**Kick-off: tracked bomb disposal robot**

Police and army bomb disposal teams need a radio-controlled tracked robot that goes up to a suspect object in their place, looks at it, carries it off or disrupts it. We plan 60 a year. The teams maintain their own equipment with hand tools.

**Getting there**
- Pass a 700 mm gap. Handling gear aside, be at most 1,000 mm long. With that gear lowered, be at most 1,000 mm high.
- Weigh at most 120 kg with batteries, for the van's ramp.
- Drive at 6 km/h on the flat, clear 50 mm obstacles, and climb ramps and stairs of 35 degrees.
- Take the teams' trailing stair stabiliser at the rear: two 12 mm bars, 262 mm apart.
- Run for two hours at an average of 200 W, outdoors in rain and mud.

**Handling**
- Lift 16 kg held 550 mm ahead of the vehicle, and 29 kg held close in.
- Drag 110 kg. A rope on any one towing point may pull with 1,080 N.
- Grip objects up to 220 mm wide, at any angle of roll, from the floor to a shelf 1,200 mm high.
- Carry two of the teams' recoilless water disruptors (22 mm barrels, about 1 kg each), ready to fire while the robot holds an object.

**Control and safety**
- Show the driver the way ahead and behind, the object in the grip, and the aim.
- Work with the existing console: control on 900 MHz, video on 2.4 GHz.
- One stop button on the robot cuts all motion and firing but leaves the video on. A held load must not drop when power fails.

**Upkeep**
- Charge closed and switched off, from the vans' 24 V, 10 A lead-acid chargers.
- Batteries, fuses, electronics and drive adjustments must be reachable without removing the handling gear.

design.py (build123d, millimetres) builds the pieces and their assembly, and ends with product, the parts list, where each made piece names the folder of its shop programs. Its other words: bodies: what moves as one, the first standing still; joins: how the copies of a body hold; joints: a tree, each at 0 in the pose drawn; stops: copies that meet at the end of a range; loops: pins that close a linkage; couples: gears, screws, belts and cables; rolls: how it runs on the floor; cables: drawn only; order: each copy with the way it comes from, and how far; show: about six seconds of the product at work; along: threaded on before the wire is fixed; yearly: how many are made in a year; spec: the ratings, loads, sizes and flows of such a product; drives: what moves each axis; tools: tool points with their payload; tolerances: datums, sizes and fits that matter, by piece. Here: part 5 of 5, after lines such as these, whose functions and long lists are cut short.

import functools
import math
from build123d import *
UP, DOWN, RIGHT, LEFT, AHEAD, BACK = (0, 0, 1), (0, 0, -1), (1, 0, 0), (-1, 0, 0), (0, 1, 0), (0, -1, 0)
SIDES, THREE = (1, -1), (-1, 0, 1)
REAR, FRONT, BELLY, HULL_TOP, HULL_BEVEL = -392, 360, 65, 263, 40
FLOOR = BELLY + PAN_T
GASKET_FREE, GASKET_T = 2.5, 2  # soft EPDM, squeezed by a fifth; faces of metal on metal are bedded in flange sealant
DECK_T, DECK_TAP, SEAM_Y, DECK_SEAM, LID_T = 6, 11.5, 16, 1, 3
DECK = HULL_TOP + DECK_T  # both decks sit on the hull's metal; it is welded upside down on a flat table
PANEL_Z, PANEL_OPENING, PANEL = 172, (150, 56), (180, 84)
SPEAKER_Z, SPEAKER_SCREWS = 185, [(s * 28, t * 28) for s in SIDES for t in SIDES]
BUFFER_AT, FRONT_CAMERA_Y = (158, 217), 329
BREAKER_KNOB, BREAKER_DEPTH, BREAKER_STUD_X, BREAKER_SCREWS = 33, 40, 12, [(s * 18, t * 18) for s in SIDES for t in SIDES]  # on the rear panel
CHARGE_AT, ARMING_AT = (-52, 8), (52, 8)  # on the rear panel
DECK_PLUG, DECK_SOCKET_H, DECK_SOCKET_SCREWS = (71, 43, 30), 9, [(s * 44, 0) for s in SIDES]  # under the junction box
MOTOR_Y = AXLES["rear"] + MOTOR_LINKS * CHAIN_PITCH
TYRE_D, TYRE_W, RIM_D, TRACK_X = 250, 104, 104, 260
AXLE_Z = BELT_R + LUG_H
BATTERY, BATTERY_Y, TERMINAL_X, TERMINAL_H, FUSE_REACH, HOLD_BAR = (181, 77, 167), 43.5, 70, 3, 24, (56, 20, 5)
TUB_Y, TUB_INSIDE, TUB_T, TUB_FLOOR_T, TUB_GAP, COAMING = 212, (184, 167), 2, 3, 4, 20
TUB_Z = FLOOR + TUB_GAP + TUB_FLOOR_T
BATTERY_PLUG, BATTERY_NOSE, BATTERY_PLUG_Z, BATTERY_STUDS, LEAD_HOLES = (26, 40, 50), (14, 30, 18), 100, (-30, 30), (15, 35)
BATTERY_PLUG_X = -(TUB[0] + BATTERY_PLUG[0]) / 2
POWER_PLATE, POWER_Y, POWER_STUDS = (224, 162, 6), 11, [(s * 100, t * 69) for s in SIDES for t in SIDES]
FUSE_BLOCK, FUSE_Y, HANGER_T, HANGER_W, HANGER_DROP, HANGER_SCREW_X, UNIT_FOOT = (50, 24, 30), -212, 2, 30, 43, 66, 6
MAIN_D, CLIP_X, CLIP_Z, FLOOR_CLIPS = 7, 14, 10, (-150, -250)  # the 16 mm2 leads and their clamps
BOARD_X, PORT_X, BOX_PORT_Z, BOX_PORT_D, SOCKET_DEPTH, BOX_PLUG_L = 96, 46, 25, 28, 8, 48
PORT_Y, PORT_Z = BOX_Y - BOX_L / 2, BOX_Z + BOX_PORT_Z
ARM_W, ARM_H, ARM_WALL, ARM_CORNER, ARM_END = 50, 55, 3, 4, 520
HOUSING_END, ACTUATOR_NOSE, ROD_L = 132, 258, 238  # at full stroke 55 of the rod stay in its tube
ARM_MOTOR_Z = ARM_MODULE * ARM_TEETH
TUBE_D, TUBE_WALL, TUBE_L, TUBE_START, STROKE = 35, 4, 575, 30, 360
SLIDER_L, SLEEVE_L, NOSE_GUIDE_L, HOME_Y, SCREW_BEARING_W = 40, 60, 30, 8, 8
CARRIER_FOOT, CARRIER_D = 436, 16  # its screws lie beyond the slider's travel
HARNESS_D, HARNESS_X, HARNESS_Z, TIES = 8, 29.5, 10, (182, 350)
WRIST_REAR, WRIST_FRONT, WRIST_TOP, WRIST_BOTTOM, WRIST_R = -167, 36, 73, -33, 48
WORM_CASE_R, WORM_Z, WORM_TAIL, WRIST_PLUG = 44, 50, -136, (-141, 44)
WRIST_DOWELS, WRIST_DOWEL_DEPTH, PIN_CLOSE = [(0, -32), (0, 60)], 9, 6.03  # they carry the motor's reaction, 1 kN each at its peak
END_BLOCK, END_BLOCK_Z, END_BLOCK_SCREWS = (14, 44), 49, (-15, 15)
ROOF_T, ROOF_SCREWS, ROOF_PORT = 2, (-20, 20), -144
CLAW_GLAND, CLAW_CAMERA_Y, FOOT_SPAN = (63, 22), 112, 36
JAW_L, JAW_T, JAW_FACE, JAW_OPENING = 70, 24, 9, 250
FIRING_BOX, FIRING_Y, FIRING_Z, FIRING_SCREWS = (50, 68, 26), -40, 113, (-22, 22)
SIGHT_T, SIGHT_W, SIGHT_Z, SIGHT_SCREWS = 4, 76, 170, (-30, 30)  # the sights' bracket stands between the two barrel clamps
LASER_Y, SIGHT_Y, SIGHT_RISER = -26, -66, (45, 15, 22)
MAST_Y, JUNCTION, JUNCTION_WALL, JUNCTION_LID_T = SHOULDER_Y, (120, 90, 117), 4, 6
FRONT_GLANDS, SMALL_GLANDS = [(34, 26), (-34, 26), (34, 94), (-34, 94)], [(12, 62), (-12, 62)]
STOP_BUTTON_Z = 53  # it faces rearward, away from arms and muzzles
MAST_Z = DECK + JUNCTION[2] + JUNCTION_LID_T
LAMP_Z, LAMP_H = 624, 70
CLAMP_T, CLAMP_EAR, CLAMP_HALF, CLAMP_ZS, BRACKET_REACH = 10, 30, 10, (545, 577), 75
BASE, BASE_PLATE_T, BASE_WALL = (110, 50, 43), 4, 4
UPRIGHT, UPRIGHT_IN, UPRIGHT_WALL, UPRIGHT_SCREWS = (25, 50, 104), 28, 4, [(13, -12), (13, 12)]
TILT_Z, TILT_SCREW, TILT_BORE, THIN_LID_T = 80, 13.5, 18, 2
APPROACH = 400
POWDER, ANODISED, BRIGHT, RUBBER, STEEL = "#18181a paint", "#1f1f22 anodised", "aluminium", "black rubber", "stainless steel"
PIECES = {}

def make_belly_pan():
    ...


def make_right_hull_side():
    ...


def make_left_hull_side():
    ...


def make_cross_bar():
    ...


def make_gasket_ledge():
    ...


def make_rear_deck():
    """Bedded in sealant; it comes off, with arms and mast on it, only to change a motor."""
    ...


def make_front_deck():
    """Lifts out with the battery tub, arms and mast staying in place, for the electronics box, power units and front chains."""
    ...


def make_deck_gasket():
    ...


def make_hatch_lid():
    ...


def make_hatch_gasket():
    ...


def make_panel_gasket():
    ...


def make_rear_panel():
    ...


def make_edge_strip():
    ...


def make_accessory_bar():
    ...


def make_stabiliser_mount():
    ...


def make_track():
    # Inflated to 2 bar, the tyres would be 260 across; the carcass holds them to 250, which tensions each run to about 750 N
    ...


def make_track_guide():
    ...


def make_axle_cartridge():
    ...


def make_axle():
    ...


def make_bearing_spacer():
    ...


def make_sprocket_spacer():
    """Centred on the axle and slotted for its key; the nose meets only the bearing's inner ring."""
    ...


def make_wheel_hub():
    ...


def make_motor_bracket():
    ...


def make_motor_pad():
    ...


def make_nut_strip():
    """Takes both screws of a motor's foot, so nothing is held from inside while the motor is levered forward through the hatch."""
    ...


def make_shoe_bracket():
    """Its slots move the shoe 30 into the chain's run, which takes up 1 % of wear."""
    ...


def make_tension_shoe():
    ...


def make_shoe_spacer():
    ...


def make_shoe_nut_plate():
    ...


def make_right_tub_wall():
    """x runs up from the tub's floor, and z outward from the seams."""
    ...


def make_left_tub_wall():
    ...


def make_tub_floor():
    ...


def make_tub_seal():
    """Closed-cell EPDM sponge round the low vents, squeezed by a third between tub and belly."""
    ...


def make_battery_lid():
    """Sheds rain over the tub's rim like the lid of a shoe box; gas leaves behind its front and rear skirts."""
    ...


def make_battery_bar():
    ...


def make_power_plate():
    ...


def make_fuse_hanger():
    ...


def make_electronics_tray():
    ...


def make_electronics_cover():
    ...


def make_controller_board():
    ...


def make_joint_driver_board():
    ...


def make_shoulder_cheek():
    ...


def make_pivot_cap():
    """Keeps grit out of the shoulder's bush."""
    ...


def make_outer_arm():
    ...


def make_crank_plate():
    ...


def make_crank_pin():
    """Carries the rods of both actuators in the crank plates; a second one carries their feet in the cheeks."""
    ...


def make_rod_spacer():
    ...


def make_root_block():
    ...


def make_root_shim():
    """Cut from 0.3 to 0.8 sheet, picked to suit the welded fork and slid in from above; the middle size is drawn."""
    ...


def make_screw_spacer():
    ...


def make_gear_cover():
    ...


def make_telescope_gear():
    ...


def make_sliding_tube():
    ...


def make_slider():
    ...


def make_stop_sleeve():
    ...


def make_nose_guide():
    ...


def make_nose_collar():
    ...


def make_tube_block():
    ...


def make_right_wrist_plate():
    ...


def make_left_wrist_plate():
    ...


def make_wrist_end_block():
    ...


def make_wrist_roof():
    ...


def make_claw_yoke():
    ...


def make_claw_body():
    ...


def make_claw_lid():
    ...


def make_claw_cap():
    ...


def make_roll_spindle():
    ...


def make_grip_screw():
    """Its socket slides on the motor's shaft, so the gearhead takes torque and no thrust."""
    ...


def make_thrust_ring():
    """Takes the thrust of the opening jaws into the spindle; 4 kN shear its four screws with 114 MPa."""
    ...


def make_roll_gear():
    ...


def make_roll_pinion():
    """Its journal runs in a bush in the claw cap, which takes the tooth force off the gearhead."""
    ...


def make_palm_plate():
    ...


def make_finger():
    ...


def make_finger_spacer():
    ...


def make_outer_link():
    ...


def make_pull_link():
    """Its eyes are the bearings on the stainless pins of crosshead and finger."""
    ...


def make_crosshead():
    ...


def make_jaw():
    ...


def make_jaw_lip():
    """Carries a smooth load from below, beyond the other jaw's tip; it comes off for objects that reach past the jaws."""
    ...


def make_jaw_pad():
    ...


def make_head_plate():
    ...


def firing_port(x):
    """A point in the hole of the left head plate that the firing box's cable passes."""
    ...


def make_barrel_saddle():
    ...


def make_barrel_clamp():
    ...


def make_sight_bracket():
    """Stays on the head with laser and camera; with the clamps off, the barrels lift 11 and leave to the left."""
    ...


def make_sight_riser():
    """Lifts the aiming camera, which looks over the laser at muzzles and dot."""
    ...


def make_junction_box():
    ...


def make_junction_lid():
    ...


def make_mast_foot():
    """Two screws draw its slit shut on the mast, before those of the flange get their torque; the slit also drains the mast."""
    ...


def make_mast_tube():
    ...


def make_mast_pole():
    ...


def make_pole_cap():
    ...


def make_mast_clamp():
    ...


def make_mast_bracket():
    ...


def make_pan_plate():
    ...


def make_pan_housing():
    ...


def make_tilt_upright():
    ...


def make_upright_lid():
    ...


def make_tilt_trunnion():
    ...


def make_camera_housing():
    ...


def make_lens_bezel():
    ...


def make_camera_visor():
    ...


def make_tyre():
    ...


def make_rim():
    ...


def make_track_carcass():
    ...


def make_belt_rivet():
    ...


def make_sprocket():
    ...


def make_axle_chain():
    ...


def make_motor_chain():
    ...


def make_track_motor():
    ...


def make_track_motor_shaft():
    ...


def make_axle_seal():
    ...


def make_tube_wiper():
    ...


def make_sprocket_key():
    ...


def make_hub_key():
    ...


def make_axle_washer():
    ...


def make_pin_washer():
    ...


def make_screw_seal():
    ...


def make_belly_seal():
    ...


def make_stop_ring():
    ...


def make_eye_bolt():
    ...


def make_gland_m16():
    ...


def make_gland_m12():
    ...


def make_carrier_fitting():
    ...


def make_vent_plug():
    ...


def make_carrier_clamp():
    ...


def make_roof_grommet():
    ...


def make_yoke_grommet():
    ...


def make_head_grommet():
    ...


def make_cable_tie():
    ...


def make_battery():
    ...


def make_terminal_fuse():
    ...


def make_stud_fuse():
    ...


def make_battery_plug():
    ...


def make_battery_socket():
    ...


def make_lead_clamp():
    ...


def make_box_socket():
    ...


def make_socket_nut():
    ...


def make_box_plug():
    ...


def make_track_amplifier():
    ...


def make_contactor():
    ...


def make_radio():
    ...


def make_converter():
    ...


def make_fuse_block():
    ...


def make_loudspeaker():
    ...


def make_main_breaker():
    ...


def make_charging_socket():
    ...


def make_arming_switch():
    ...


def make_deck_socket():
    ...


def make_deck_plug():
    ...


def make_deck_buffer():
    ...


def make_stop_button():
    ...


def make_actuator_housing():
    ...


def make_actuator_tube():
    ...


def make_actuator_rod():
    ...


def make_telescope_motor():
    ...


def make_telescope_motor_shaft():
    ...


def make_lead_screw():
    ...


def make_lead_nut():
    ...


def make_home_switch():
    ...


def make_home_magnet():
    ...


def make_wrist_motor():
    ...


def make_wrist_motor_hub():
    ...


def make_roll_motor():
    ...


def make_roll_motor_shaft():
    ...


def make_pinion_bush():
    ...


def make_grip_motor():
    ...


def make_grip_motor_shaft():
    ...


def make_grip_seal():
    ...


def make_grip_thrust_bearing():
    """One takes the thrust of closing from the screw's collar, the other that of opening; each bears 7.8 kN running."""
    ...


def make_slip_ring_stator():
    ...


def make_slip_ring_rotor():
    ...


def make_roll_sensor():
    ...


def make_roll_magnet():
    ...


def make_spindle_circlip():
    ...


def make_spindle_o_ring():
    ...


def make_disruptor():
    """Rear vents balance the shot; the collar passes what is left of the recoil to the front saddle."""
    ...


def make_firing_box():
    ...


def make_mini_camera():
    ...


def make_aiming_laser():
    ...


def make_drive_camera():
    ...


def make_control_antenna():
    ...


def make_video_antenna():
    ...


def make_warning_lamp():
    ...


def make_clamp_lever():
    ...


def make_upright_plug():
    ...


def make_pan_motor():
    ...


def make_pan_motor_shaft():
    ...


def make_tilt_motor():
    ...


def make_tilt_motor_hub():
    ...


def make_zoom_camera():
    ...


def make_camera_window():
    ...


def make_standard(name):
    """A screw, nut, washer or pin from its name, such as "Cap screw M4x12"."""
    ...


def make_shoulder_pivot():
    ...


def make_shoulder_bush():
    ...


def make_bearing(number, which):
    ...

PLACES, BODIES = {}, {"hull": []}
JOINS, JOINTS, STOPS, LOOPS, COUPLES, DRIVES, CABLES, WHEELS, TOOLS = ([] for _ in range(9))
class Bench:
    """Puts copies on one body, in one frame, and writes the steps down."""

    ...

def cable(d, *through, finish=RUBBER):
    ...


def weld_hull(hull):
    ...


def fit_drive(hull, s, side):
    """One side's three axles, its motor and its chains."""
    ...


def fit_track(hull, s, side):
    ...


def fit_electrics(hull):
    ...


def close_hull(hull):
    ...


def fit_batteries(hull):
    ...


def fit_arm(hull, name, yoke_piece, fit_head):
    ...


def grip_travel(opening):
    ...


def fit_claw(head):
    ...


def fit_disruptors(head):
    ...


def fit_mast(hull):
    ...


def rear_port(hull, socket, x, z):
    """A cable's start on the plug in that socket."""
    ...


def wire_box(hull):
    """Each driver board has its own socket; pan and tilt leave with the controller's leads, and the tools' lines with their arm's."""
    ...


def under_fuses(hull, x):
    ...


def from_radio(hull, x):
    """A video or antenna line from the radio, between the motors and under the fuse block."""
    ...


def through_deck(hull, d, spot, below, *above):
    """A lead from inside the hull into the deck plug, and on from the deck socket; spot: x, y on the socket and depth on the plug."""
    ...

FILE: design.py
def wire_arm(hull, s, arm, wrist, head, case, out):
    at = hull.via
    harness, outer, inner = ([*rear_port(hull, s, s * x, z), at((s * (54 + x), FUSE_Y, PORT_Z + 18 + z), BACK)] for x, z in ((0, 7), (8, -1), (0, -1)))
    # Carrier: from its clamp backward, up and forward to the wrist
    if out == STROKE:
        arch = [((0, 390, 39.5), BACK), ((0, 338, 95), UP), ((0, 385, 185), (0, 1, 0.9)), ((0, 480, 205), (0, 1, -0.25)), ((0, 740, 92), (0, 1, -0.48))]
    else:
        arch = [((0, 180, 39.5), BACK), ((0, 128, 88), UP), ((0, 185, 134), AHEAD), ((0, 450, 76), (0, 1, -0.26))]
    carrier = [arm.via((0, CARRIER_FOOT + 8, 39.5), BACK), arm.via((0, CARRIER_FOOT - 10, 39.5), BACK), *[arm.via(*spot) for spot in arch],
               wrist.via((0, WRIST_REAR - 26, END_BLOCK_Z), AHEAD), wrist.via((0, WRIST_REAR + 14, END_BLOCK_Z), AHEAD)]
    cable(CARRIER_D - 1, *carrier, finish="black plastic")
    # Harness: driver board, junction box, a loop at the shoulder, along the arm and through the carrier to the wrist motor
    trunk = [at((s * 31, -330, 310), UP), at((s * 34, -365, 345), BACK), at((s * 34, -402, 345), BACK), at((s * 62, -436, 372), (s, 0, 1.2)),
             arm.via((-s * 38, -45, 52), (0, 1, -0.2)), arm.via((-s * 37, 70, 32), (0, 1, -0.25)), arm.via((-s * 35.5, 150, 13), (0, 1, -0.15))]
    through_deck(hull, HARNESS_D, (s * 25, 0, 10), harness, *trunk,
                 *[arm.via((-s * HARNESS_X, y, HARNESS_Z), AHEAD) for y in TIES], arm.via((-s * 31, 405, -27), (s * 0.2, 0.8, -1)),
                 arm.via((0, 428, -35), (s, 0.7, 0)), arm.via((s * 33, 462, -27), (s * 0.3, 1, 0.7)), arm.via((s * 38, 490, 8), UP),
                 arm.via((s * 24, 482, 38), (-s, -0.8, 0.2)), arm.via((0, CARRIER_FOOT + 12, 39.5), BACK),
                 *carrier, wrist.via((0, WORM_TAIL, END_BLOCK_Z), AHEAD))
    cable(3, *from_radio(hull, s * 20), at((s * 20, MAST_Y + DECK_PLUG[1] / 2, DECK - DECK_T - 25), BACK))  # video; above the deck it lies in the harness
    # The leads of telescope motor and home switch branch from it
    socket = at((s * 25, MAST_Y, DECK + DECK_SOCKET_H), UP)
    cable(4, socket, *trunk, arm.via((-s * 31, 172, 27), UP), arm.via((-s * 18, 160, 43), (s, -1, 0.2)), arm.via((0, 113, ARM_MOTOR_Z), BACK))
    cable(2.5, socket, *trunk, arm.via((-s * 29, 162, -22), DOWN), arm.via((-s * 14, 140, -31), (s, -2, 0)),
          arm.via((0, TUBE_START + HOME_Y + 12, -ARM_H / 2 - 2.5), BACK))
    # Loop across the pitch axis
    start = [wrist.via((0, WORM_TAIL, END_BLOCK_Z + 4), (0, -1, 1)), wrist.via((0, ROOF_PORT, WRIST_TOP - 4), UP), wrist.via((0, ROOF_PORT, WRIST_TOP + 4), UP)]
    if s > 0:
        cable(5, *start, wrist.via((12, -105, 96), AHEAD), wrist.via((50, -10, 70), (0.4, 1, -0.4)), head.via((84, 38, 28), AHEAD),
              head.via((58, *CLAW_GLAND), LEFT), head.via((30, *CLAW_GLAND), LEFT), head.via((20, *CLAW_GLAND), LEFT))
    else:
        sight, beam = SIGHT_Z + SIGHT_RISER[2] + 14, SIGHT_Z + 9
        cable(5, *start, wrist.via((-30, -150, 92), LEFT), wrist.via((-52, -130, 20), DOWN), wrist.via((-48, -40, -42), AHEAD),
              head.via((-44, 62, 0), UP), head.via((-42, 20, 130), (0, -1, 0.8)), head.via((-40, -20, 160), (0, -1, 0.7)), head.via((-38, SIGHT_Y - 14, sight), BACK),
              head.via((-20, SIGHT_Y - 30, sight), RIGHT), head.via((-4, SIGHT_Y - 10, sight), AHEAD))
        cable(3, head.via((-40, -20, 160), (0, -1, 0.7)), head.via((-14, LASER_Y - 28, beam), RIGHT), head.via((0, LASER_Y - 18, beam), AHEAD))
        cable(3, head.via((-42, 20, 130), BACK), head.via((-48, -42, 95), (0, -1, -0.5)), head.via(firing_port(-38), RIGHT),
              head.via(firing_port(-25), RIGHT), head.via((-14, -56, FIRING_Z - FIRING_BOX[2] / 2), UP))
    # Actuators: the outer one from a rear gland, the inner one from a front gland
    through_deck(hull, 5, (s * 26, -12, 22), outer,
                 at((s * 34, -365, 300), BACK), at((s * 34, -402, 300), BACK), at((s * 110, -452, 320), (s, 0, 0.4)), at((s * 204, -395, 385), (s * 0.2, 1, 0.5)),
                 at((s * 208, -305, 395), (0, 1, -0.6)), at((s * 208, -235, 318), (0, 1, -0.2)), case.via((-s * 82, 140, -8), BACK), case.via((-s * 73, 100, -4), (s, -1, 0)))
    through_deck(hull, 5, (s * 19, 12, 16), inner,
                 at((s * 34, -295, 295), AHEAD), at((s * 34, -258, 295), AHEAD), at((s * 66, -222, 288), AHEAD), at((s * 66, -160, 286), AHEAD),
                 case.via((s * 64, HOUSING_END, -17), BACK))


def wire_batteries(hull):
    """From the terminal fuse and the minus terminal down the gap between the blocks to the plug; the link joins the other two terminals."""
    at, red, top = hull.at(Pos(0, TUB_Y)).via, "red rubber", TUB_Z + BATTERY[2] + TERMINAL_H + MAIN_D / 2
    plus, minus = (at((-TUB_INSIDE[0] / 2, 0, BATTERY_PLUG_Z + z), LEFT) for z in LEAD_HOLES)
    cable(MAIN_D, *[at((TERMINAL_X, s * (BATTERY_Y - 5), top), BACK) for s in SIDES], finish=red)
    cable(MAIN_D, at((11 - TERMINAL_X, FUSE_REACH - BATTERY_Y, top + 22), RIGHT), at((-30, 0, 240), DOWN), at((-30, 0, 170), DOWN), plus, finish=red)
    cable(MAIN_D, at((-TERMINAL_X, BATTERY_Y - 5, top), BACK), at((-62, 8, top + 8), (1, -1, 0)), at((-46, 0, 232), DOWN), at((-46, 0, 175), DOWN), minus)


def wire_hull(hull):
    at, red = hull.via, "red rubber"
    stud, cap, back = (REAR - GASKET_T + y for y in (BREAKER_DEPTH + MAIN_D / 2, BREAKER_DEPTH + 30, 24 - LID_T))

    def fused(x, z, side=1):
        return at((x, FUSE_Y + side * FUSE_BLOCK[1] / 2, HULL_TOP - HANGER_DROP + z), (0, side, 0))

    def to_breaker(s):
        """Through the clamps on the belly, and with slack for the rear panel up to a stud."""
        return [*[at((s * CLIP_X, y + v, FLOOR + CLIP_Z), BACK) for y in FLOOR_CLIPS for v in (8, -8)],
                at((s * BREAKER_STUD_X, stud, 140), UP), at((s * BREAKER_STUD_X, stud, PANEL_Z - 4), UP)]

    # Battery socket, breaker, contactor and amplifier; the hull's bond
    plus, minus = ([at((BATTERY_PLUG_X + s * 5, TUB_Y - BATTERY_PLUG[1] / 2, 91), BACK),
                    *[at((x + s * CLIP_X, POWER_Y + y + v, FLOOR + POWER_PLATE[2] + CLIP_Z), BACK) for x, y in POWER_STUDS[2:] for v in (8, -8)]] for s in SIDES)
    cable(MAIN_D, plus[0], at((-100, 128, 87), BACK), *plus[1:], *to_breaker(-1), finish=red)
    cable(MAIN_D, at((-48, 62, 148.5), RIGHT), at((-12, 24, 146), BACK), at((0, -76, 118), (0, -1, -0.7)), *to_breaker(1), finish=red)
    cable(MAIN_D, at((-56, 40, 148.5), BACK), at((-55, 22, 149), BACK), at((-46, 0, 110), DOWN), finish=red)
    cable(MAIN_D, *minus[:3], at((-70, 4, 97), RIGHT))
    cable(MAIN_D, at((46, -50, 90), RIGHT), at((POWER_STUDS[1][0] - 4, POWER_Y + POWER_STUDS[1][1], 83), RIGHT), finish="green rubber")
    # Charging socket: from the fuse on the breaker's battery stud, and back to the negative bus. Arming switch: to the controller
    x, z = CHARGE_AT[0], PANEL_Z + CHARGE_AT[1]
    cable(3, at((x + 3, back, z), AHEAD), at((-38, -320, 182), AHEAD), at((-25, -308, 178), RIGHT), at((-BREAKER_STUD_X, cap, PANEL_Z), BACK), finish=red)
    cable(3, fused(-16, 10, -1), at((-48, -320, 192), BACK), at((x - 3, back, z), BACK))
    cable(3, *rear_port(hull, 0, 9, 4), under_fuses(hull, 24), at((44, -310, 194), BACK), at((ARMING_AT[0], back, PANEL_Z + ARMING_AT[1]), BACK))
    # Fuse block: its feeds from the fuse on the breaker's load stud and from the contactor, and its return
    cable(3, fused(16, 10, -1), at((22, -275, 190), (0, -1, -0.8)), at((BREAKER_STUD_X, cap, PANEL_Z), BACK), finish=red)
    cable(MAIN_D, fused(-8, 8), at((-27, -150, 186), (0, 1, -1)), at((-29, -84, 158), AHEAD), at((-68, 40, 148.5), AHEAD), finish=red)
    cable(MAIN_D, fused(-18, 8), at((-29, -158, 176), (0, 0.6, -1)), at((-29, -84, 146), AHEAD), at((-56, -40, 110), DOWN))
    # From the fuse block to converter and boards; radio, front camera and loudspeaker
    cable(4, fused(16, 8), at((29, -158, 176), (0, 0.6, -1)), at((30, -84, 146), AHEAD), at((86, 0, 97), DOWN))
    for board in THREE:
        cable(6 if board else 3, fused(board * 16, 22), at((board * (PORT_X - 8), PORT_Y - BOX_PLUG_L, PORT_Z + (0 if board else 10)), AHEAD))
    cable(4, at((76, 36, 88), AHEAD), at((62, 55, 88), LEFT))
    cable(3, at((50, 76, 99), UP), at((102, 116, 150), (0.3, 1, 0.6)), at((106, 285, 205), AHEAD), at((50, 320, 228), LEFT), at((0, FRONT_CAMERA_Y, 251), UP))
    cable(3, at((55, 83, 90), AHEAD), at((104, 126, 115), AHEAD), at((104, 292, 160), AHEAD), at((18, 330, SPEAKER_Z), LEFT))
    # Track motors, encoders and brakes
    for s in SIDES:
        for t, finish in zip(SIDES, (red, RUBBER)):
            cable(5.5, at((s * (14 + 4 * t), -66, 92), BACK), at((s * (14 + 4 * t), -115, 125 + 6 * t), BACK),
                  at((s * 36, MOTOR_Y - 8, AXLE_Z + 6 * t), (s, 0, 0)), finish=finish)
        cable(3, at((s * 28, -66, 88), BACK), at((s * 28, -320, 120), BACK), at((s * 54, -362, AXLE_Z - 8), (s, 0, 0)))
        cable(4, *rear_port(hull, 0, s * 8, -3), at((s * 12, -190, 168), (0, -1, -0.4)), at((s * 28, -320, 150), BACK), at((s * 53, -362, AXLE_Z), (s, 0, 0)))
    # From the controller back under the box: contactor coil, amplifier and radio
    for x, end in ((-5, at((-38, 44, 115), LEFT)), (0, at((0, -18, 110), DOWN)), (5, at((10, 66, 99), DOWN))):
        cable(3, *rear_port(hull, 0, x, -9), at((x, -116, 192), DOWN), at((x, -70, 156), (0, 1, -0.3)), end)


def wire_mast(hull, head):
    at = hull.via
    # Stop button; lamp and rear camera, each through a gland of its own with a drip loop; antennas
    through_deck(hull, 3, (0, 12, 6), [*rear_port(hull, 0, 4, 5), under_fuses(hull, 4)], at((6, -335, 322), (0, -1, 0.8)),
                 at((0, -355, DECK + STOP_BUTTON_Z), BACK))
    lamp, camera = ([at((x, -295, DECK + z), AHEAD), at((x, -261, DECK + z), AHEAD), at((x, -232, DECK + z - 12), AHEAD), at((x, -212, DECK + z + 12), UP)]
                    for x, z in SMALL_GLANDS[::-1])
    through_deck(hull, 3, (-7, 8, 8), [*rear_port(hull, 0, -7, 5), under_fuses(hull, -7)], *lamp, at((-30, -300, 432), (0, -1, 0.6)),
                 at((-22, -352, 480), UP), at((-20, -352, 585), UP), at((-13, -345, LAMP_Z - LAMP_H / 2 + 8), (1, 1, 1)))
    through_deck(hull, 4, (7, 8, 8), from_radio(hull, 8), *camera, at((32, -310, 436), (0, -1, 0.6)),
                 at((14, -388, 484), (-0.7, -1, 0)), at((0, MAST_Y - BRACKET_REACH, 458), DOWN))
    for s, end in ((-1, (0, MAST_Y + BRACKET_REACH, 489)), (1, (BRACKET_REACH, MAST_Y, 503))):
        through_deck(hull, 4, (s * 13, 0, 23), from_radio(hull, s * 13),
                     at((s * 34, -295, 363), AHEAD), at((s * 34, -258, 363), AHEAD), at((s * 34, -238, 395), UP),
                     *([at((48, -300, 470), (0.2, -1, 0.5))] if s > 0 else []), at(end, UP))
    # Camera head: pan and tilt from the left driver board, zoom and focus from the controller, and the video line
    cable(3, *from_radio(hull, -10), at((-6, MAST_Y + DECK_PLUG[1] / 2, DECK - DECK_T - 25), BACK))
    through_deck(hull, 5, (0, 0, 20), [*rear_port(hull, 0, -1, 0), under_fuses(hull, -1)], at((0, MAST_Y, MAST_Z + 30), UP),
                 head.via((0, 0, -30), UP), head.via((0, 0, 22), UP))  # coiled inside the pole, for its height and the pan
    hole = UPRIGHT_IN + UPRIGHT_SCREWS[0][0]
    for s in SIDES:
        end = [head.via((hole + 4, 0, 110), UP), head.via((36, 0, BASE[2] + TILT_Z), LEFT), head.via((14, 0, BASE[2] + TILT_Z), LEFT)] if s > 0 else [head.via((-hole, -4, 71), UP)]
        cable(2.5, head.via((s, 0, 22), UP), head.via((s * 20, 0, 31), (s, 0, 0)), head.via((s * hole, 0, BASE[2]), UP), *end)


def build_robot():
    hull = Bench("hull")
    weld_hull(hull)
    for s, side in zip(SIDES, ("right", "left")):
        fit_drive(hull, s, side)
    fit_electrics(hull)
    close_hull(hull)
    for s, side in zip(SIDES, ("right", "left")):
        fit_track(hull, s, side)
    fit_arm(hull, "claw", "Claw yoke", fit_claw)
    fit_arm(hull, "tool", "Head plate", fit_disruptors)
    wire_box(hull)
    wire_hull(hull)
    wire_mast(hull, fit_mast(hull))
    fit_batteries(hull)
    wire_batteries(hull)
    return hull.steps


def copies(name, piece=None):
    piece = make_standard(name) if piece is None else piece
    return [place * piece for place in PLACES[name]]


ORDER = build_robot()

if __name__ == "__main__":
    assembly = Compound(children=[
        *copies("Belly pan", make_belly_pan()),  # Belly pan
        *copies("Motor pad", make_motor_pad()),  # Motor pad
        *copies("Right hull side", make_right_hull_side()),  # Right hull side
        *copies("Left hull side", make_left_hull_side()),  # Left hull side
        *copies("Cross bar", make_cross_bar()),  # Cross bar
        *copies("Gasket ledge", make_gasket_ledge()),  # Gasket ledge
        *copies("Vent plug", make_vent_plug()),  # Vent plug
        *copies("Eye bolt", make_eye_bolt()),  # Eye bolt
        *copies("Stabiliser mount", make_stabiliser_mount()),  # Stabiliser mount
        *copies("Loudspeaker", make_loudspeaker()),  # Loudspeaker
        *copies("Axle cartridge", make_axle_cartridge()),  # Axle cartridge
        *copies("Bearing 6204 outer ring", make_bearing("6204", "outer")),  # Bearing 6204 outer ring
        *copies("Bearing 6204 inner ring", make_bearing("6204", "inner")),  # Bearing 6204 inner ring
        *copies("Bearing spacer", make_bearing_spacer()),  # Bearing spacer
        *copies("Axle", make_axle()),  # Axle
        *copies("Axle seal", make_axle_seal()),  # Axle seal
        *copies("Sprocket key", make_sprocket_key()),  # Sprocket key
        *copies("Hub key", make_hub_key()),  # Hub key
        *copies("Sprocket", make_sprocket()),  # Sprocket
        *copies("Axle washer", make_axle_washer()),  # Axle washer
        *copies("Sprocket spacer", make_sprocket_spacer()),  # Sprocket spacer
        *copies("Motor bracket", make_motor_bracket()),  # Motor bracket
        *copies("Track motor", make_track_motor()),  # Track motor
        *copies("Track motor shaft", make_track_motor_shaft()),  # Track motor shaft
        *copies("Nut strip", make_nut_strip()),  # Nut strip
        *copies("Belly seal", make_belly_seal()),  # Belly seal
        *copies("Shoe bracket", make_shoe_bracket()),  # Shoe bracket
        *copies("Tension shoe", make_tension_shoe()),  # Tension shoe
        *copies("Shoe nut plate", make_shoe_nut_plate()),  # Shoe nut plate
        *copies("Screw seal", make_screw_seal()),  # Screw seal
        *copies("Shoe spacer", make_shoe_spacer()),  # Shoe spacer
        *copies("Motor chain", make_motor_chain()),  # Motor chain
        *copies("Axle chain", make_axle_chain()),  # Axle chain
        *copies("Power plate", make_power_plate()),  # Power plate
        *copies("Lead clamp", make_lead_clamp()),  # Lead clamp
        *copies("Battery socket", make_battery_socket()),  # Battery socket
        *copies("Track amplifier", make_track_amplifier()),  # Track amplifier
        *copies("Contactor", make_contactor()),  # Contactor
        *copies("Radio", make_radio()),  # Radio
        *copies("Converter", make_converter()),  # Converter
        *copies("Electronics tray", make_electronics_tray()),  # Electronics tray
        *copies("Box socket", make_box_socket()),  # Box socket
        *copies("Socket nut", make_socket_nut()),  # Socket nut
        *copies("Controller board", make_controller_board()),  # Controller board
        *copies("Joint driver board", make_joint_driver_board()),  # Joint driver board
        *copies("Electronics cover", make_electronics_cover()),  # Electronics cover
        *copies("Box plug", make_box_plug()),  # Box plug
        *copies("Panel gasket", make_panel_gasket()),  # Panel gasket
        *copies("Stop ring", make_stop_ring()),  # Stop ring
        *copies("Rear panel", make_rear_panel()),  # Rear panel
        *copies("Main breaker", make_main_breaker()),  # Main breaker
        *copies("Stud fuse", make_stud_fuse()),  # Stud fuse
        *copies("Charging socket", make_charging_socket()),  # Charging socket
        *copies("Arming switch", make_arming_switch()),  # Arming switch
        *copies("Deck gasket", make_deck_gasket()),  # Deck gasket
        *copies("Rear deck", make_rear_deck()),  # Rear deck
        *copies("Deck socket", make_deck_socket()),  # Deck socket
        *copies("Deck plug", make_deck_plug()),  # Deck plug
        *copies("Shoulder cheek", make_shoulder_cheek()),  # Shoulder cheek
        *copies("Shoulder bush", make_shoulder_bush()),  # Shoulder bush
        *copies("Fuse hanger", make_fuse_hanger()),  # Fuse hanger
        *copies("Fuse block", make_fuse_block()),  # Fuse block
        *copies("Hatch gasket", make_hatch_gasket()),  # Hatch gasket
        *copies("Hatch lid", make_hatch_lid()),  # Hatch lid
        *copies("Front deck", make_front_deck()),  # Front deck
        *copies("Right tub wall", make_right_tub_wall()),  # Right tub wall
        *copies("Left tub wall", make_left_tub_wall()),  # Left tub wall
        *copies("Tub floor", make_tub_floor()),  # Tub floor
        *copies("Battery plug", make_battery_plug()),  # Battery plug
        *copies("Tub seal", make_tub_seal()),  # Tub seal
        *copies("Deck buffer", make_deck_buffer()),  # Deck buffer
        *copies("Drive camera", make_drive_camera()),  # Drive camera
        *copies("Accessory bar", make_accessory_bar()),  # Accessory bar
        *copies("Edge strip", make_edge_strip()),  # Edge strip
        *copies("Wheel hub", make_wheel_hub()),  # Wheel hub
        *copies("Rim", make_rim()),  # Rim
        *copies("Tyre", make_tyre()),  # Tyre
        *copies("Track carcass", make_track_carcass()),  # Track carcass
        *copies("Track", make_track()),  # Track
        *copies("Track guide", make_track_guide()),  # Track guide
        *copies("Belt rivet", make_belt_rivet()),  # Belt rivet
        *copies("Outer arm", make_outer_arm()),  # Outer arm
        *copies("Crank plate", make_crank_plate()),  # Crank plate
        *copies("Root block", make_root_block()),  # Root block
        *copies("Bearing 7000 outer ring", make_bearing("7000", "outer")),  # Bearing 7000 outer ring
        *copies("Bearing 7000 inner ring", make_bearing("7000", "inner")),  # Bearing 7000 inner ring
        *copies("Screw spacer", make_screw_spacer()),  # Screw spacer
        *copies("Lead screw", make_lead_screw()),  # Lead screw
        *copies("Telescope motor", make_telescope_motor()),  # Telescope motor
        *copies("Telescope motor shaft", make_telescope_motor_shaft()),  # Telescope motor shaft
        *copies("Telescope gear", make_telescope_gear()),  # Telescope gear
        *copies("Gear cover", make_gear_cover()),  # Gear cover
        *copies("Root shim", make_root_shim()),  # Root shim
        *copies("Sliding tube", make_sliding_tube()),  # Sliding tube
        *copies("Lead nut", make_lead_nut()),  # Lead nut
        *copies("Stop sleeve", make_stop_sleeve()),  # Stop sleeve
        *copies("Slider", make_slider()),  # Slider
        *copies("Home magnet", make_home_magnet()),  # Home magnet
        *copies("Nose guide", make_nose_guide()),  # Nose guide
        *copies("Nose collar", make_nose_collar()),  # Nose collar
        *copies("Tube wiper", make_tube_wiper()),  # Tube wiper
        *copies("Home switch", make_home_switch()),  # Home switch
        *copies("Carrier clamp", make_carrier_clamp()),  # Carrier clamp
        *copies("Cable tie", make_cable_tie()),  # Cable tie
        *copies("Tube block", make_tube_block()),  # Tube block
        *copies("Wrist motor", make_wrist_motor()),  # Wrist motor
        *copies("Wrist motor hub", make_wrist_motor_hub()),  # Wrist motor hub
        *copies("Right wrist plate", make_right_wrist_plate()),  # Right wrist plate
        *copies("Left wrist plate", make_left_wrist_plate()),  # Left wrist plate
        *copies("Wrist end block", make_wrist_end_block()),  # Wrist end block
        *copies("Carrier fitting", make_carrier_fitting()),  # Carrier fitting
        *copies("Wrist roof", make_wrist_roof()),  # Wrist roof
        *copies("Roof grommet", make_roof_grommet()),  # Roof grommet
        *copies("Claw yoke", make_claw_yoke()),  # Claw yoke
        *copies("Claw body", make_claw_body()),  # Claw body
        *copies("Bearing 6806 outer ring", make_bearing("6806", "outer")),  # Bearing 6806 outer ring
        *copies("Bearing 6806 inner ring", make_bearing("6806", "inner")),  # Bearing 6806 inner ring
        *copies("Roll motor", make_roll_motor()),  # Roll motor
        *copies("Roll motor shaft", make_roll_motor_shaft()),  # Roll motor shaft
        *copies("Roll pinion", make_roll_pinion()),  # Roll pinion
        *copies("Roll spindle", make_roll_spindle()),  # Roll spindle
        *copies("Grip thrust bearing", make_grip_thrust_bearing()),  # Grip thrust bearing
        *copies("Grip screw", make_grip_screw()),  # Grip screw

        *copies("Thrust ring", make_thrust_ring()),  # Thrust ring
        *copies("Grip seal", make_grip_seal()),  # Grip seal
        *copies("Grip motor", make_grip_motor()),  # Grip motor
        *copies("Grip motor shaft", make_grip_motor_shaft()),  # Grip motor shaft
        *copies("Roll magnet", make_roll_magnet()),  # Roll magnet
        *copies("Roll gear", make_roll_gear()),  # Roll gear
        *copies("Spindle O-ring", make_spindle_o_ring()),  # Spindle O-ring
        *copies("Spindle circlip", make_spindle_circlip()),  # Spindle circlip
        *copies("Slip ring stator", make_slip_ring_stator()),  # Slip ring stator
        *copies("Slip ring rotor", make_slip_ring_rotor()),  # Slip ring rotor
        *copies("Claw lid", make_claw_lid()),  # Claw lid
        *copies("Roll sensor", make_roll_sensor()),  # Roll sensor
        *copies("Claw cap", make_claw_cap()),  # Claw cap
        *copies("Pinion bush", make_pinion_bush()),  # Pinion bush
        *copies("Mini camera", make_mini_camera()),  # Mini camera
        *copies("Crosshead", make_crosshead()),  # Crosshead
        *copies("Pull link", make_pull_link()),  # Pull link
        *copies("Finger", make_finger()),  # Finger
        *copies("Jaw", make_jaw()),  # Jaw
        *copies("Outer link", make_outer_link()),  # Outer link
        *copies("Jaw pad", make_jaw_pad()),  # Jaw pad
        *copies("Jaw lip", make_jaw_lip()),  # Jaw lip
        *copies("Finger spacer", make_finger_spacer()),  # Finger spacer
        *copies("Palm plate", make_palm_plate()),  # Palm plate
        *copies("Gland M12", make_gland_m12()),  # Gland M12
        *copies("Shoulder pivot", make_shoulder_pivot()),  # Shoulder pivot
        *copies("Pivot cap", make_pivot_cap()),  # Pivot cap
        *copies("Crank pin", make_crank_pin()),  # Crank pin
        *copies("Rod spacer", make_rod_spacer()),  # Rod spacer
        *copies("Actuator housing", make_actuator_housing()),  # Actuator housing
        *copies("Actuator tube", make_actuator_tube()),  # Actuator tube
        *copies("Actuator rod", make_actuator_rod()),  # Actuator rod
        *copies("Pin washer", make_pin_washer()),  # Pin washer
        *copies("Head plate", make_head_plate()),  # Head plate
        *copies("Barrel saddle", make_barrel_saddle()),  # Barrel saddle
        *copies("Head grommet", make_head_grommet()),  # Head grommet
        *copies("Firing box", make_firing_box()),  # Firing box
        *copies("Sight bracket", make_sight_bracket()),  # Sight bracket
        *copies("Aiming laser", make_aiming_laser()),  # Aiming laser
        *copies("Sight riser", make_sight_riser()),  # Sight riser
        *copies("Disruptor", make_disruptor()),  # Disruptor
        *copies("Barrel clamp", make_barrel_clamp()),  # Barrel clamp
        *copies("Junction box", make_junction_box()),  # Junction box
        *copies("Gland M16", make_gland_m16()),  # Gland M16
        *copies("Stop button", make_stop_button()),  # Stop button
        *copies("Junction lid", make_junction_lid()),  # Junction lid
        *copies("Mast foot", make_mast_foot()),  # Mast foot
        *copies("Mast tube", make_mast_tube()),  # Mast tube
        *copies("Mast bracket", make_mast_bracket()),  # Mast bracket
        *copies("Mast clamp", make_mast_clamp()),  # Mast clamp
        *copies("Mast pole", make_mast_pole()),  # Mast pole
        *copies("Clamp lever", make_clamp_lever()),  # Clamp lever
        *copies("Control antenna", make_control_antenna()),  # Control antenna
        *copies("Video antenna", make_video_antenna()),  # Video antenna
        *copies("Warning lamp", make_warning_lamp()),  # Warning lamp
        *copies("Pole cap", make_pole_cap()),  # Pole cap
        *copies("Tilt upright", make_tilt_upright()),  # Tilt upright
        *copies("Tilt motor", make_tilt_motor()),  # Tilt motor
        *copies("Tilt motor hub", make_tilt_motor_hub()),  # Tilt motor hub
        *copies("Upright lid", make_upright_lid()),  # Upright lid
        *copies("Upright plug", make_upright_plug()),  # Upright plug
        *copies("Tilt trunnion", make_tilt_trunnion()),  # Tilt trunnion
        *copies("Camera housing", make_camera_housing()),  # Camera housing
        *copies("Bearing 6800 outer ring", make_bearing("6800", "outer")),  # Bearing 6800 outer ring
        *copies("Bearing 6800 inner ring", make_bearing("6800", "inner")),  # Bearing 6800 inner ring
        *copies("Zoom camera", make_zoom_camera()),  # Zoom camera
        *copies("Camera window", make_camera_window()),  # Camera window
        *copies("Lens bezel", make_lens_bezel()),  # Lens bezel
        *copies("Camera visor", make_camera_visor()),  # Camera visor
        *copies("Pan housing", make_pan_housing()),  # Pan housing
        *copies("Yoke grommet", make_yoke_grommet()),  # Yoke grommet
        *copies("Pan plate", make_pan_plate()),  # Pan plate
        *copies("Pan motor", make_pan_motor()),  # Pan motor
        *copies("Pan motor shaft", make_pan_motor_shaft()),  # Pan motor shaft
        *copies("Battery", make_battery()),  # Battery
        *copies("Battery bar", make_battery_bar()),  # Battery bar
        *copies("Terminal fuse", make_terminal_fuse()),  # Terminal fuse
        *copies("Battery lid", make_battery_lid()),  # Battery lid
        *copies("Button screw M3x12"),  # Button screw M3x12
        *copies("Button screw M3x25"),  # Button screw M3x25
        *copies("Button screw M3x5"),  # Button screw M3x5
        *copies("Button screw M3x6"),  # Button screw M3x6
        *copies("Button screw M3x8"),  # Button screw M3x8
        *copies("Button screw M4x10"),  # Button screw M4x10
        *copies("Button screw M4x12"),  # Button screw M4x12
        *copies("Button screw M4x16"),  # Button screw M4x16
        *copies("Button screw M4x20"),  # Button screw M4x20
        *copies("Button screw M4x6"),  # Button screw M4x6
        *copies("Button screw M4x8"),  # Button screw M4x8
        *copies("Button screw M5x10"),  # Button screw M5x10
        *copies("Button screw M6x12"),  # Button screw M6x12
        *copies("Button screw M6x16"),  # Button screw M6x16
        *copies("Button screw M8x10"),  # Button screw M8x10
        *copies("Button screw M8x30"),  # Button screw M8x30
        *copies("Cap screw M3x30"),  # Cap screw M3x30
        *copies("Cap screw M4x35"),  # Cap screw M4x35
        *copies("Cap screw M5x10"),  # Cap screw M5x10
        *copies("Cap screw M5x12"),  # Cap screw M5x12
        *copies("Cap screw M5x16"),  # Cap screw M5x16
        *copies("Cap screw M5x20"),  # Cap screw M5x20
        *copies("Cap screw M6x130"),  # Cap screw M6x130
        *copies("Cap screw M6x16"),  # Cap screw M6x16
        *copies("Cap screw M6x20"),  # Cap screw M6x20
        *copies("Cap screw M6x35"),  # Cap screw M6x35
        *copies("Cap screw M6x65"),  # Cap screw M6x65
        *copies("Countersunk screw M3x10"),  # Countersunk screw M3x10
        *copies("Countersunk screw M4x12"),  # Countersunk screw M4x12
        *copies("Dowel pin 3x14"),  # Dowel pin 3x14
        *copies("Dowel pin 6x14"),  # Dowel pin 6x14
        *copies("Dowel pin 6x16"),  # Dowel pin 6x16
        *copies("Dowel pin 6x24"),  # Dowel pin 6x24
        *copies("Dowel pin 6x28"),  # Dowel pin 6x28
        *copies("Hex bolt M6x20"),  # Hex bolt M6x20
        *copies("Hex bolt M8x16"),  # Hex bolt M8x16
        *copies("Lock nut M6"),  # Lock nut M6
        *copies("Lock nut M10"),  # Lock nut M10
        *copies("Set screw M4x4"),  # Set screw M4x4
        *copies("Set screw M4x5"),  # Set screw M4x5
        *copies("Set screw M4x8"),  # Set screw M4x8
        *copies("Set screw M5x5"),  # Set screw M5x5
        *copies("Set screw M6x8"),  # Set screw M6x8
        *copies("Standoff M3x10"),  # Standoff M3x10
        *copies("Standoff M4x6"),  # Standoff M4x6
        *copies("Standoff M6x16"),  # Standoff M6x16
        *copies("Stud M6x20"),  # Stud M6x20
        *copies("Thin nut M12x1"),  # Thin nut M12x1
        *copies("Thin nut M16x1.5"),  # Thin nut M16x1.5
        *copies("Thin nut M4"),  # Thin nut M4
        *copies("Thin nut M8"),  # Thin nut M8
        *copies("Threaded rod M6x180"),  # Threaded rod M6x180
        *copies("Wing nut M6"),  # Wing nut M6
    ])

product = {
    "name": "Tracked bomb disposal robot",
    "yearly": 60,
    "pieces": PIECES,
    "bodies": BODIES,
    "joins": JOINS,
    "joints": JOINTS,
    "stops": STOPS,
    "loops": LOOPS,
    "couples": COUPLES,
    "drives": DRIVES,
    "tools": TOOLS,
    # The dowel holes of the wrist plates are reamed through hardened jig bushes
    "tolerances": {f"{hand} wrist plate": {"features": [{"at": [0, y, z], "size": "H7", "position": 0.06} for y, z in WRIST_DOWELS]}
                   for hand in ("Right", "Left")},
    "rolls": {"along": list(AHEAD), "wheels": WHEELS},
    # Rails
    #   Battery, 24 V 125 A: two 12 V 20 Ah blocks in series, a 150 A fuse on the plus terminal, the tub's blind-mate connector and the main breaker,
    #     on clamped 16 mm2 leads. A 15 A fuse on the breaker's load stud feeds the fuse block, and that the controller (7.5 A) and converter (5 A).
    #     Cables from the fuse block have two cores; its negative bus and the hull's bond return to the amplifier on 16 mm2.
    #     The charging socket (10 A) has a 15 A fuse on the breaker's battery stud, so the robot charges closed and switched off;
    #     the blocks gas into their own tub, which is vented low and high and holds nothing that sparks.
    #   Drives, 24 V 125 A: behind the contactor; on 16 mm2 it feeds the track amplifier and the fuse block, and that both joint driver boards (20 A each).
    #   Run, 24 V 2 A: from the controller through the stop button to contactor coil and brakes, and through a 0.5 A fuse to lamp and aiming laser.
    #   Armed, 24 V 0.5 A: from Run through its own fuse, the arming key and a switch of the controller to the firing box; it is dead while the robot drives.
    #     The button drops all drives, sets the brakes and disables disruptors and laser; video and logic stay on.
    #   Video, 12 V 5 A: from the converter to radio and cameras.
    #   Logic, 5 V 1 A: a step-down module on each board; the bus cables feed those of the driver boards ahead of the contactor, so counts outlast a stop.
    # Loads
    #   Track motors and their encoders: the two 60 A channels of the track amplifier, two 6 mm2 leads and a 3 mm cable each; their brakes: two controller outputs, 4 mm cables.
    #   Right driver board, each bridge with current sensing: two claw actuators (limit 3.3 A, potentiometers, 5 mm cables), and through the 8 mm arm harness,
    #     carrier and wrist loop the telescope (4.7 A, quadrature encoder and home switch), pitch (7.7 A, potentiometer), roll (1.2 A, absolute encoder)
    #     and grip (2.3 A and quadrature encoder through the slip ring; it finds its zero by closing on the pads at low current).
    #   Roll brake: a controller output, in the claw arm's harness; its spring sets it whenever Run is dead.
    #   Left driver board: two tool actuators, tool telescope and pitch in the same way, and camera pan and tilt (0.4 A each, 5 mm cable up the mast).
    #   Both claw cameras and the aiming camera: in the arm harnesses; zoom camera: in the mast cable, with a serial line from the controller for zoom and focus;
    #     drive cameras: own cables; all to the radio's video switch. Aiming laser: a controller output, in the tool arm's harness.
    #   Stop button, arming key and lamp: controller, 3 mm cables. Loudspeaker and antennas: radio. There is no fan.
    #   One RS-485 pair joins the three boards; a second, in the tool arm's harness, serves only the firing box; each disruptor has its own lead from that box.
    #   All that leaves the electronics box passes its three connectors, and all that leaves the hull for arms and mast the deck connector.
    # Cables end at their sockets and terminals; the small plugs and the lugs are left out
    "cables": CABLES,
    "order": ORDER,
    "show": [
        {"move": {"roll": APPROACH, **{f"{side} track": round(math.degrees(2 * APPROACH / TYRE_D), 1) for side in ("left", "right")},
                  "camera pan": 60}, "seconds": 1.2},
        {"move": {"claw shoulder": -12, "claw pitch": -60, "grip": grip_travel(JAW_OPENING), "camera pan": 15, "camera tilt": -30}, "seconds": 1.4},
        {"move": {"claw roll": 90, "grip": grip_travel(10)}, "seconds": 1},
        {"move": {"claw shoulder": 45, "claw telescope": -300, "claw pitch": -30, "camera tilt": 10}, "seconds": 1.5},
        {"move": {"tool shoulder": 12, "tool telescope": 240, "tool pitch": -45, "camera pan": 35, "camera tilt": -15}, "seconds": 1.4},
    ],
    "spec": {"grams": 89000, "volts": 24, "watts": 200, "run_hours": 2, "use": "vehicle, outdoor",
             "loads": [{"on": f"Jaw-{k}", "newtons": 142, "way": list(DOWN)} for k in (1, 2)]  # 29 kg
             + [{"on": "Eye bolt-1", "newtons": 1080, "way": list(BACK)}]},  # dragging 110 kg
}
